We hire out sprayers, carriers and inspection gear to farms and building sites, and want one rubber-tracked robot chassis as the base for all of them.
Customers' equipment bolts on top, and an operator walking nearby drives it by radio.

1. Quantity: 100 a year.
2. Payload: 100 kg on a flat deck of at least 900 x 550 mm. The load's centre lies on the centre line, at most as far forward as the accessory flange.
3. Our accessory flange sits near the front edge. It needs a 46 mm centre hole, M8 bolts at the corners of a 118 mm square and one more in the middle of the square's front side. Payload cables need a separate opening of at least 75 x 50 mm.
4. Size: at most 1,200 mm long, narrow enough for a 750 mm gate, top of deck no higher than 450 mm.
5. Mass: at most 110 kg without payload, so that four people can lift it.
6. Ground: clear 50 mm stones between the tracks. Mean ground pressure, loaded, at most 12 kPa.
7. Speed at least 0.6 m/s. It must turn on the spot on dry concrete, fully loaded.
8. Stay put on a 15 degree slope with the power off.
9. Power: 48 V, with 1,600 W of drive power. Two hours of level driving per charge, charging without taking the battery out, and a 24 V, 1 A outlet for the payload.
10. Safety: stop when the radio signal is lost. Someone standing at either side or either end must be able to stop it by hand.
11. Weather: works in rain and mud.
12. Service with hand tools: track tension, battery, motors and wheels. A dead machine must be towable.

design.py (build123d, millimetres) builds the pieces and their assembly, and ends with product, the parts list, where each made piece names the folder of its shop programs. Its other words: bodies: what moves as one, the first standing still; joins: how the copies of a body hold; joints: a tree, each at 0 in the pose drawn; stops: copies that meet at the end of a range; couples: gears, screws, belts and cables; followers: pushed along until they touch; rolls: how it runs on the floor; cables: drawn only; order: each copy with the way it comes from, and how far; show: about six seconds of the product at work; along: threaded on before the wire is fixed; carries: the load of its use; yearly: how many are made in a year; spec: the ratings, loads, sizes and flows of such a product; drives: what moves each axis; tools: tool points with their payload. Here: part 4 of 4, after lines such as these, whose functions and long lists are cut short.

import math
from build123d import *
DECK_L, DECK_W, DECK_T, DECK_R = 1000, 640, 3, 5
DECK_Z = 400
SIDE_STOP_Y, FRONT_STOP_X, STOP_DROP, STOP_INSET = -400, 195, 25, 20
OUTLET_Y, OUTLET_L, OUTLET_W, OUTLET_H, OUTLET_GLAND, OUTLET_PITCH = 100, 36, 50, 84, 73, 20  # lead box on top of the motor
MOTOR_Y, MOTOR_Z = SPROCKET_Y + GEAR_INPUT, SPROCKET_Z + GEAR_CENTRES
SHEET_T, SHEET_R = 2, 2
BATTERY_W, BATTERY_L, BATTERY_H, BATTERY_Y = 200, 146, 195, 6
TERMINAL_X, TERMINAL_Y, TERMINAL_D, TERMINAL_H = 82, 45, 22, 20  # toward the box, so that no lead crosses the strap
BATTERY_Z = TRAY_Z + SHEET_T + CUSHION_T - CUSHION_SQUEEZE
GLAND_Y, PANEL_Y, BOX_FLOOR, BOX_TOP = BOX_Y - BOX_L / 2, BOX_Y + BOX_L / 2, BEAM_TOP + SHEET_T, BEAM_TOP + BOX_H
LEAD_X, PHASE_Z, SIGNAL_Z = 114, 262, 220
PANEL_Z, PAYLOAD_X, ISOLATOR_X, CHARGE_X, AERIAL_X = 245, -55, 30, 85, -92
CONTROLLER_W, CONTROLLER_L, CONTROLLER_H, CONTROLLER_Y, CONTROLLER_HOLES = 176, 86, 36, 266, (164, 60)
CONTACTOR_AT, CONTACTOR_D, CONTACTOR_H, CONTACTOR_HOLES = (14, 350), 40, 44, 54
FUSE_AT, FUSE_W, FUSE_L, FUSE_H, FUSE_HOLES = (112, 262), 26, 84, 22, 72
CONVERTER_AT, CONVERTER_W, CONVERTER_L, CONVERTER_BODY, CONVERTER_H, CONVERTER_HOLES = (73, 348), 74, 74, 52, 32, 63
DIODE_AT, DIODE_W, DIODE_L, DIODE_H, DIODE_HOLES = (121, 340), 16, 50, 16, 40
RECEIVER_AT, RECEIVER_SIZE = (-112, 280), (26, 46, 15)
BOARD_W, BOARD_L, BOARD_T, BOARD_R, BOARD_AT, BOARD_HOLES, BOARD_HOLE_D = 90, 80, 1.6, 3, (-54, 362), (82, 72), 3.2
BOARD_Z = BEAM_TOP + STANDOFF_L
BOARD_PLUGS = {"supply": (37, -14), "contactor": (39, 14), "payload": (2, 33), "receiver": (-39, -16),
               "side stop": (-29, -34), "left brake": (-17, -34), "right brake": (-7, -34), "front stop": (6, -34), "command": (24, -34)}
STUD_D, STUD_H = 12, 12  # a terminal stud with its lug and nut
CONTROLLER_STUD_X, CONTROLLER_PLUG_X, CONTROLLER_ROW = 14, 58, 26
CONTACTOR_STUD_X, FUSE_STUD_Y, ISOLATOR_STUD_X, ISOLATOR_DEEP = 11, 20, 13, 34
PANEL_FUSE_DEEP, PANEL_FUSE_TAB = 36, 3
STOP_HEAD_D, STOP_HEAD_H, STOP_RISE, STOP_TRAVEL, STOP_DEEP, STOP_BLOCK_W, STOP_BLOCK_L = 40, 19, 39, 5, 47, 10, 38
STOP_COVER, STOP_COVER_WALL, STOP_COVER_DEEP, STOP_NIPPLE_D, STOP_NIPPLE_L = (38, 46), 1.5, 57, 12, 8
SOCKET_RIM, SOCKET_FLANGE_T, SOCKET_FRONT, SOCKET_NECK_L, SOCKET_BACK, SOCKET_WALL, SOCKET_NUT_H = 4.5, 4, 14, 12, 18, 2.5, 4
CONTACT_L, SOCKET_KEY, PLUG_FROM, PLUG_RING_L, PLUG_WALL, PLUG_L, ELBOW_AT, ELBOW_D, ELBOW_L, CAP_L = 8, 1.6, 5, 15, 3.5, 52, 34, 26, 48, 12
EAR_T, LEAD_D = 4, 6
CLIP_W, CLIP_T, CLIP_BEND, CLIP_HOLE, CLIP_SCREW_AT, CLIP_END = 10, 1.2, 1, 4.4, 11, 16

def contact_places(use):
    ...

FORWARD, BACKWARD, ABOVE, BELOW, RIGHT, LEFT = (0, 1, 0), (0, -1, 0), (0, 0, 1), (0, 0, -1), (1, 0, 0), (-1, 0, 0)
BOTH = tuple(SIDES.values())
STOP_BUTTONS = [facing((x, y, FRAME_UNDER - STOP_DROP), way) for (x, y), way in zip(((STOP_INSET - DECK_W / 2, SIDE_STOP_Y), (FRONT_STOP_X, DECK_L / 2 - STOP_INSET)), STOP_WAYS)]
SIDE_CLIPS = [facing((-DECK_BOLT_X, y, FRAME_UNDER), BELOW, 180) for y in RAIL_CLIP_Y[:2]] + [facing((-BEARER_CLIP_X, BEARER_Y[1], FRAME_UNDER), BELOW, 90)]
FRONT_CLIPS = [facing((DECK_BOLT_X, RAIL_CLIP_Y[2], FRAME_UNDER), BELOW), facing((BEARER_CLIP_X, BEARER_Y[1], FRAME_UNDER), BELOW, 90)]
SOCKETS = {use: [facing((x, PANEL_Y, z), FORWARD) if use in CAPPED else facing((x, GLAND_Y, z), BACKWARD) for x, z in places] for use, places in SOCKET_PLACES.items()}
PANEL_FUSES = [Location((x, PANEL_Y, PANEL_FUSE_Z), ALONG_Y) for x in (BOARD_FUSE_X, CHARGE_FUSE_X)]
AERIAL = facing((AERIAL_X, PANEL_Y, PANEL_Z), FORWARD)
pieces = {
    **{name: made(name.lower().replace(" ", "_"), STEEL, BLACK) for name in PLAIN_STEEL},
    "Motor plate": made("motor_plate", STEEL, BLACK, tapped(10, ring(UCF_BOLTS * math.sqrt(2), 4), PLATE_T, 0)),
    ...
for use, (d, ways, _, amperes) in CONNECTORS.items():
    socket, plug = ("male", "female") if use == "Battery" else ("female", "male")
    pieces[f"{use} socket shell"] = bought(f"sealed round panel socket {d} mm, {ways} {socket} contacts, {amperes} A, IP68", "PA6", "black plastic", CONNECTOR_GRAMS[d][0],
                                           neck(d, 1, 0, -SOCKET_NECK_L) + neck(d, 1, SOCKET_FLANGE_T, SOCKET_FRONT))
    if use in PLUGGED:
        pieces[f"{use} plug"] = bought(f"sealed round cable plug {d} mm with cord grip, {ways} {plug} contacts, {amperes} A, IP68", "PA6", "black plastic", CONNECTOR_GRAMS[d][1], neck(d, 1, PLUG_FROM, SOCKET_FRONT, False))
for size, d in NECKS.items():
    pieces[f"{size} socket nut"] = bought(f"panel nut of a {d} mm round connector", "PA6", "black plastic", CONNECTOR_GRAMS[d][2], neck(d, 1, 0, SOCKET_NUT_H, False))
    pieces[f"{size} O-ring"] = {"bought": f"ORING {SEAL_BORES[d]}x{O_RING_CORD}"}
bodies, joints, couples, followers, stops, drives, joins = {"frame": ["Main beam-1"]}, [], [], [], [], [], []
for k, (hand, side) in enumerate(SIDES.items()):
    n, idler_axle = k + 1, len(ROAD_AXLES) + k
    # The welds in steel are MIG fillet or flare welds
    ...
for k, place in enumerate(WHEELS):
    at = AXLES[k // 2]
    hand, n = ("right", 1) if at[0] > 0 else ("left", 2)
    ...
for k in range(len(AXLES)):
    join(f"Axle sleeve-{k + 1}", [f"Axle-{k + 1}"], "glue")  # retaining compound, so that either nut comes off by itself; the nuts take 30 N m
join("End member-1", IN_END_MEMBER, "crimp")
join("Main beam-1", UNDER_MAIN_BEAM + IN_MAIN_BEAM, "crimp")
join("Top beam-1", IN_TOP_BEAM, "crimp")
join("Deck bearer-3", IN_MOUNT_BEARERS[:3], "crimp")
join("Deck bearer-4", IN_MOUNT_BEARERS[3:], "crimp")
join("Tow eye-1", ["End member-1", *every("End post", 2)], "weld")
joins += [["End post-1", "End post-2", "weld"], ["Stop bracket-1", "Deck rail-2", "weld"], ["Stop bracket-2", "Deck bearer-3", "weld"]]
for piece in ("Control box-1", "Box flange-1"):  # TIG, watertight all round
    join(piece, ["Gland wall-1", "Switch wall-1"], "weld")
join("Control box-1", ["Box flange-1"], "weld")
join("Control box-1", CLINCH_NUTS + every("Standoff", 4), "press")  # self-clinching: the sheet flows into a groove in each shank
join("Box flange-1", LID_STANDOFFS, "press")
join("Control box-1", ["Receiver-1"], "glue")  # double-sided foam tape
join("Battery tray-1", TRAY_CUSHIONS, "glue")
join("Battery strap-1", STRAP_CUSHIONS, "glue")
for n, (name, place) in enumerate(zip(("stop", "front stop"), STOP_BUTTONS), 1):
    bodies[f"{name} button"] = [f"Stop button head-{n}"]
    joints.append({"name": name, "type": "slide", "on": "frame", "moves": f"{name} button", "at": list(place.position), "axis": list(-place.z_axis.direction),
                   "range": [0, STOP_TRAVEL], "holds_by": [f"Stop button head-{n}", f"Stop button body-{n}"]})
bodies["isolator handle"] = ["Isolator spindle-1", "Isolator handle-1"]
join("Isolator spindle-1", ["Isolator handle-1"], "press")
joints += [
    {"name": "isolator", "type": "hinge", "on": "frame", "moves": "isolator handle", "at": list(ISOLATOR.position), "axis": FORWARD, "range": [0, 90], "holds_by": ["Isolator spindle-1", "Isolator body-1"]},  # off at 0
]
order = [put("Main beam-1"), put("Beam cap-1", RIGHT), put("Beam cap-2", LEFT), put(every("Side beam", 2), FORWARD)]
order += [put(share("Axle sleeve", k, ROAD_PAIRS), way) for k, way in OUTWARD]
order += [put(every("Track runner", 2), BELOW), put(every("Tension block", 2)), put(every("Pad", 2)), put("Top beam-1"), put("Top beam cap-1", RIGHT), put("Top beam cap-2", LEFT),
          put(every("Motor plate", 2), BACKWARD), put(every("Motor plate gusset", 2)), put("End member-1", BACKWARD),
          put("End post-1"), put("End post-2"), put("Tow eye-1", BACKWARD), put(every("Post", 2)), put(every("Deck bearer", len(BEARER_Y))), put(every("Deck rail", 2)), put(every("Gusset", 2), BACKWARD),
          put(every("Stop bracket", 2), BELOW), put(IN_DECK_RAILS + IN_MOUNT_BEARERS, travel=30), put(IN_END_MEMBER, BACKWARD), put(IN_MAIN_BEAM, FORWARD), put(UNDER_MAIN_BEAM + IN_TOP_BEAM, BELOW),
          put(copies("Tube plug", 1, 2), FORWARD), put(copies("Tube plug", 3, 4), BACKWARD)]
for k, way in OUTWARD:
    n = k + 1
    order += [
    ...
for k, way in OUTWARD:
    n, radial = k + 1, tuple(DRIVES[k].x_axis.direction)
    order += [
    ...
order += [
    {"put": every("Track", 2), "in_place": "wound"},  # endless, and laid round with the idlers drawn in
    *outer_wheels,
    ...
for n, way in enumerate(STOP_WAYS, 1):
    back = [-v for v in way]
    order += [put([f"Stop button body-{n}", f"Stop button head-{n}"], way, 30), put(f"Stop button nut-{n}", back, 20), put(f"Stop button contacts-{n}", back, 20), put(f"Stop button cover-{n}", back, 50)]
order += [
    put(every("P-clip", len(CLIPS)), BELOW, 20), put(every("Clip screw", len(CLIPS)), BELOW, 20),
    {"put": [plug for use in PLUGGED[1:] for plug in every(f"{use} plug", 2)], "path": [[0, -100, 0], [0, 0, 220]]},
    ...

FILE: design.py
def cable(d, colour, *points):
    """Each point is (place, way), or only a place, where the cable heads from the point before to the one after."""
    places = [Vector(point[0] if len(point) == 2 else point) for point in points]
    ways = [point[1] if len(point) == 2 else (places[k + 1] - places[k - 1]).normalized() for k, point in enumerate(points)]
    return {"d": d, "finish": f"{colour} rubber", "through": [["frame", list(at), list(way)] for at, way in zip(places, ways)]}


def plug(name, aside=0):
    return (BOARD_AT[0] + BOARD_PLUGS[name][0] + aside, BOARD_AT[1] + BOARD_PLUGS[name][1], BOARD_Z + BOARD_T)


def on(place, x=0, y=0, z=0):
    return tuple((place * Pos(x, y, z)).position)


def cups(use, k=0, up=0, across=0):
    """The back of a socket, inside the box."""
    return on(SOCKETS[use][k], up, across, -SOCKET_BACK)


def tail(use, k):
    """Where a lead enters its plug."""
    return on(SOCKETS[use][k], z=PLUG_L), FORWARD


def clipped(clip, way):
    """A lead's way in and out of a clip."""
    middle = Vector(on(clip, -CLIP_SCREW_AT, z=LEAD_D / 2 + CLIP_T))
    return [(tuple(middle + Vector(way) * end * CLIP_W), way) for end in (-1, 1)]


CONTROLLER_TOP, STUD_Y, LUG_DROP = BOX_FLOOR + CONTROLLER_H + STUD_H, PANEL_Y - SHEET_T - ISOLATOR_DEEP - STUD_H / 2, 4
PLUS, MINUS = [(end * CONTROLLER_STUD_X, CONTROLLER_Y, CONTROLLER_TOP) for end in (1, -1)]
FUSE_IN, FUSE_OUT = [(FUSE_AT[0], FUSE_AT[1] + end * FUSE_STUD_Y, BOX_FLOOR + FUSE_H + STUD_H) for end in (-1, 1)]
ISOLATOR_IN, ISOLATOR_OUT = [(ISOLATOR_X + end * ISOLATOR_STUD_X, STUD_Y, PANEL_Z) for end in (1, -1)]
CONTACTOR_IN, CONTACTOR_OUT = [(CONTACTOR_AT[0], CONTACTOR_AT[1] + end * CONTACTOR_STUD_X, BOX_FLOOR + CONTACTOR_H + STUD_H) for end in (1, -1)]
BOARD_FUSE, CHARGE_FUSE = [[on(place, end * PANEL_FUSE_TAB, z=-PANEL_FUSE_DEEP) for end in (1, -1)] for place in PANEL_FUSES]
ANODE, CATHODE = [(DIODE_AT[0], DIODE_AT[1] + end * DIODE_W / 2, BOX_FLOOR + DIODE_H + 3) for end in (1, -1)]
CONVERTER_OUT, CONVERTER_PLUS, CONVERTER_MINUS = [(CONVERTER_AT[0] + x, CONVERTER_AT[1] + CONVERTER_BODY / 2, BOX_FLOOR + CONVERTER_H / 2) for x in (-28, -18, 22)]
COIL_LEAD = on(Location((*CONTACTOR_AT, BOX_FLOOR), (0, 0, 135)), CONTACTOR_D / 2, z=CONTACTOR_H - 8)
PAST_STRAP, ELBOW_LEAD_X = 120, 4.5  # the motors' leads bow out round the battery's strap, and the battery's two lie side by side in their plug
INLET_PITCH, CHARGE_PITCH = [2 * contact_places(use)[0][1] for use in ("Battery", "Charge")]


def lug(stud, way, drop=0):
    """The side of a stud, where a lead leaves its lug."""
    return tuple(Vector(stud) + Vector(way).normalized() * STUD_D / 2 - Vector(0, 0, drop))


# 48 V, 40 A rated and 80 A for 10 s: battery - its plug - slow 60 A fuse - isolator - contactor - controller, and back to the battery, in 10 mm2 wire.
#   Two 8 A panel fuses guard the 1 mm2 leads. One feeds the converter, 2 A, and the board's voltmeter from behind the isolator.
#   The other joins the charge socket, 5 A, to the main fuse through a blocking diode, so that the socket is dead without its charger.
# 24 V, 5 A, from the converter to the board, which draws 2.9 A: payload socket 1 A; contactor's coil 0.17 A and both brakes, 0.83 A each, each switched by a transistor.
# 5 V, 0.06 A, from the board: its processor and the receiver, whose aerial stands on the switch wall.
# Each stop button has a four-core lead, and the two are in series on both channels: one breaks the 24 V of contactor and brakes, the other the controller's enable.
#   The contactor's four-core lead also reports its auxiliary contact, and the board won't start on a welded one.
# Each motor: one channel of the controller, 20 A rated and 40 A peak, by a phase cable 3 x 2.5 mm2; its Hall sensors and brake by a seven-core cable,
#   which parts in the box: five cores to the same channel, and a pair to the board. The board commands and enables both channels by a five-core lead.
# No lead passes a wall: outside each ends in its plug, inside in a keyed plug or a lug; these inner plugs and the lugs are left off
cables = []
PHASE_OUT, SIGNAL_OUT = MOTOR_Z + OUTLET_GLAND, MOTOR_Z + OUTLET_GLAND - OUTLET_PITCH
for k, side in enumerate(BOTH):
    outlet, terminal = MOTOR_Y + OUTLET_Y + OUTLET_L / 2, (side * TERMINAL_X, BATTERY_Y + TERMINAL_Y + TERMINAL_D / 2, BATTERY_Z + BATTERY_H + TERMINAL_H / 2)
    phase_socket, hall_socket = [(side * CONTROLLER_PLUG_X, CONTROLLER_Y + row * CONTROLLER_ROW, CONTROLLER_TOP) for row in (-1, 1)]
    cables += [
        cable(9, "orange", ((side * LEAD_X, outlet, PHASE_OUT), FORWARD), ((side * PAST_STRAP, BATTERY_Y, PHASE_Z - 6), FORWARD), tail("Motor", k)),
        cable(7, "grey", ((side * LEAD_X, outlet, SIGNAL_OUT), FORWARD), ((side * PAST_STRAP, BATTERY_Y, (SIGNAL_OUT + SIGNAL_Z) / 2), FORWARD), tail("Signal", k)),
        cable(7, "red" if side > 0 else "black", (terminal, FORWARD), (side * 45, 112, 329), (on(SOCKETS["Battery"][0], ELBOW_L, -side * ELBOW_LEAD_X, ELBOW_AT), BELOW)),
        cable(9, "orange", (cups("Motor", k), FORWARD), (side * 87, 240, 246), (phase_socket, BELOW)),
        cable(4, "grey", (cups("Signal", k, 2), FORWARD), (side * 85, 270, 218), (hall_socket, BELOW)),
    ]
cables += [
    # Stop buttons and brakes
    cable(LEAD_D, "black", (on(STOP_BUTTONS[0], z=-STOP_COVER_DEEP - STOP_NIPPLE_L), RIGHT), (-205, -368, 348), *clipped(SIDE_CLIPS[0], FORWARD), *clipped(SIDE_CLIPS[1], FORWARD),
          (-215, 120, 360), *clipped(SIDE_CLIPS[2], RIGHT), (-82, 129, 342), (-68, 89, 277), tail("Stop", 1)),
    cable(LEAD_D, "black", (on(STOP_BUTTONS[1], z=-STOP_COVER_DEEP - STOP_NIPPLE_L), BACKWARD), *clipped(FRONT_CLIPS[0], BACKWARD),
          (215, 175, 360), *clipped(FRONT_CLIPS[1], LEFT), (82, 129, 342), (68, 89, 277), tail("Stop", 0)),
    cable(4, "yellow", (cups("Stop", 1), FORWARD), (-71, 284, 216), (plug("side stop"), BELOW)),
    cable(4, "yellow", (cups("Stop", 0), FORWARD), (-20, 295, 240), (plug("front stop"), BELOW)),
    cable(3, "black", (cups("Signal", 0, -2), FORWARD), (85, 216, 213), (-40, 300, 212), (plug("right brake"), BELOW)),
    cable(3, "black", (cups("Signal", 1, -2), FORWARD), (-84, 300, 178), (plug("left brake"), BELOW)),
    # Main circuit
    cable(7, "red", (cups("Battery", across=-INLET_PITCH / 2), FORWARD), (57, 250, 227), (FUSE_IN, BELOW)),
    cable(7, "black", (cups("Battery", across=INLET_PITCH / 2), FORWARD), (lug(MINUS, BACKWARD, LUG_DROP), FORWARD)),
    cable(7, "red", (FUSE_OUT, ABOVE), (100, 335, 235), (lug(ISOLATOR_IN, RIGHT), LEFT)),
    cable(7, "red", (lug(ISOLATOR_OUT, BELOW), (0, -1, -3)), (CONTACTOR_IN, (0, -1, -4))),
    cable(7, "red", (lug(CONTACTOR_OUT, BACKWARD, LUG_DROP), BACKWARD), (lug(PLUS, FORWARD, LUG_DROP), BACKWARD)),
    # Charging
    cable(2.5, "red", (cups("Charge", across=CHARGE_PITCH / 2), BACKWARD), (118, 362, 215), (ANODE, BELOW)),
    cable(2.5, "red", (CATHODE, ABOVE), (100, 345, 195), (CHARGE_FUSE[0], FORWARD)),
    cable(2.5, "red", (CHARGE_FUSE[1], BACKWARD), (90, 320, 195), (lug(FUSE_OUT, FORWARD, LUG_DROP), BACKWARD)),
    cable(2.5, "black", (cups("Charge", across=-CHARGE_PITCH / 2), BACKWARD), (37, 295, 258), (MINUS, BELOW)),
    # Converter, and the board's supply and voltmeter
    cable(2.5, "red", (lug(ISOLATOR_OUT, LEFT), LEFT), (-12, 362, 225), (BOARD_FUSE[1], FORWARD)),
    cable(2.5, "red", (BOARD_FUSE[0], RIGHT), (35, 386, 174), (49, 386, 162), (CONVERTER_PLUS, BACKWARD)),
    cable(2.5, "black", (CONVERTER_MINUS, FORWARD), (70, 388, 174), (42, 340, 196), (0, 305, 200), (lug(MINUS, FORWARD, LUG_DROP), BACKWARD)),
    cable(4, "black", (CONVERTER_OUT, FORWARD), (11, 397, 174), (-14, 375, 183), (-20, 358, 176), (plug("supply"), BELOW)),
    cable(2.5, "red", (BOARD_FUSE[0], (0, -1, -1)), (-12, 352, 182), (plug("supply", 4), BELOW)),
    # Contactor's coil, command, radio and payload
    cable(3, "black", (COIL_LEAD, (-1, 1, 0)), (plug("contactor"), BELOW)),
    cable(3, "grey", (plug("command"), ABOVE), (-31, 331, 194), (-28, 314, 206), ((-2 * CONTROLLER_STUD_X, CONTROLLER_Y + CONTROLLER_ROW + 8, CONTROLLER_TOP), BELOW)),
    cable(3, "grey", ((RECEIVER_AT[0] + 5, RECEIVER_AT[1] + 15, BOX_FLOOR + RECEIVER_SIZE[2]), ABOVE), (-101, 322, 184), (plug("receiver"), BELOW)),
    cable(2, "black", ((RECEIVER_AT[0] - 5, RECEIVER_AT[1] + RECEIVER_SIZE[1] / 2, BOX_FLOOR + 8), FORWARD), (on(AERIAL, z=-10), FORWARD)),
    cable(4, "black", (plug("payload"), ABOVE), (-54, 376, 225), (cups("Payload"), FORWARD)),
]

product = {
    "name": "Rubber-tracked robot chassis",
    "yearly": 100,
    "pieces": pieces,
    "bodies": bodies,
    "joins": joins,
    "joints": joints,
    "stops": stops,
    "couples": couples,
    "followers": followers,
    "drives": drives,
    "rolls": {"along": FORWARD, "wheels": [["right track", "Sprocket-1"], ["left track", "Sprocket-2"]]},
    "tools": [{"on": "Deck-1", "at": [0, 0, DECK_Z], "payload_kg": 100}],
    "carries": [{"on": ["Deck-1"], "newtons": 1000}],
    "cables": cables,
    "order": order,
    "show": [{"move": {"isolator": 90}, "seconds": 0.5}, {"move": {"roll": 800}, "seconds": 2}, {"move": {"roll": -300}, "seconds": 2.6},
             {"move": {"roll": 0}, "seconds": 1}, {"move": {"stop": STOP_TRAVEL}, "seconds": 0.3}],
    "spec": {"grams": 110000, "size": [DECK_W + STOP_RISE - STOP_INSET, None, DECK_Z], "volts": 48, "watts": 1600},
}
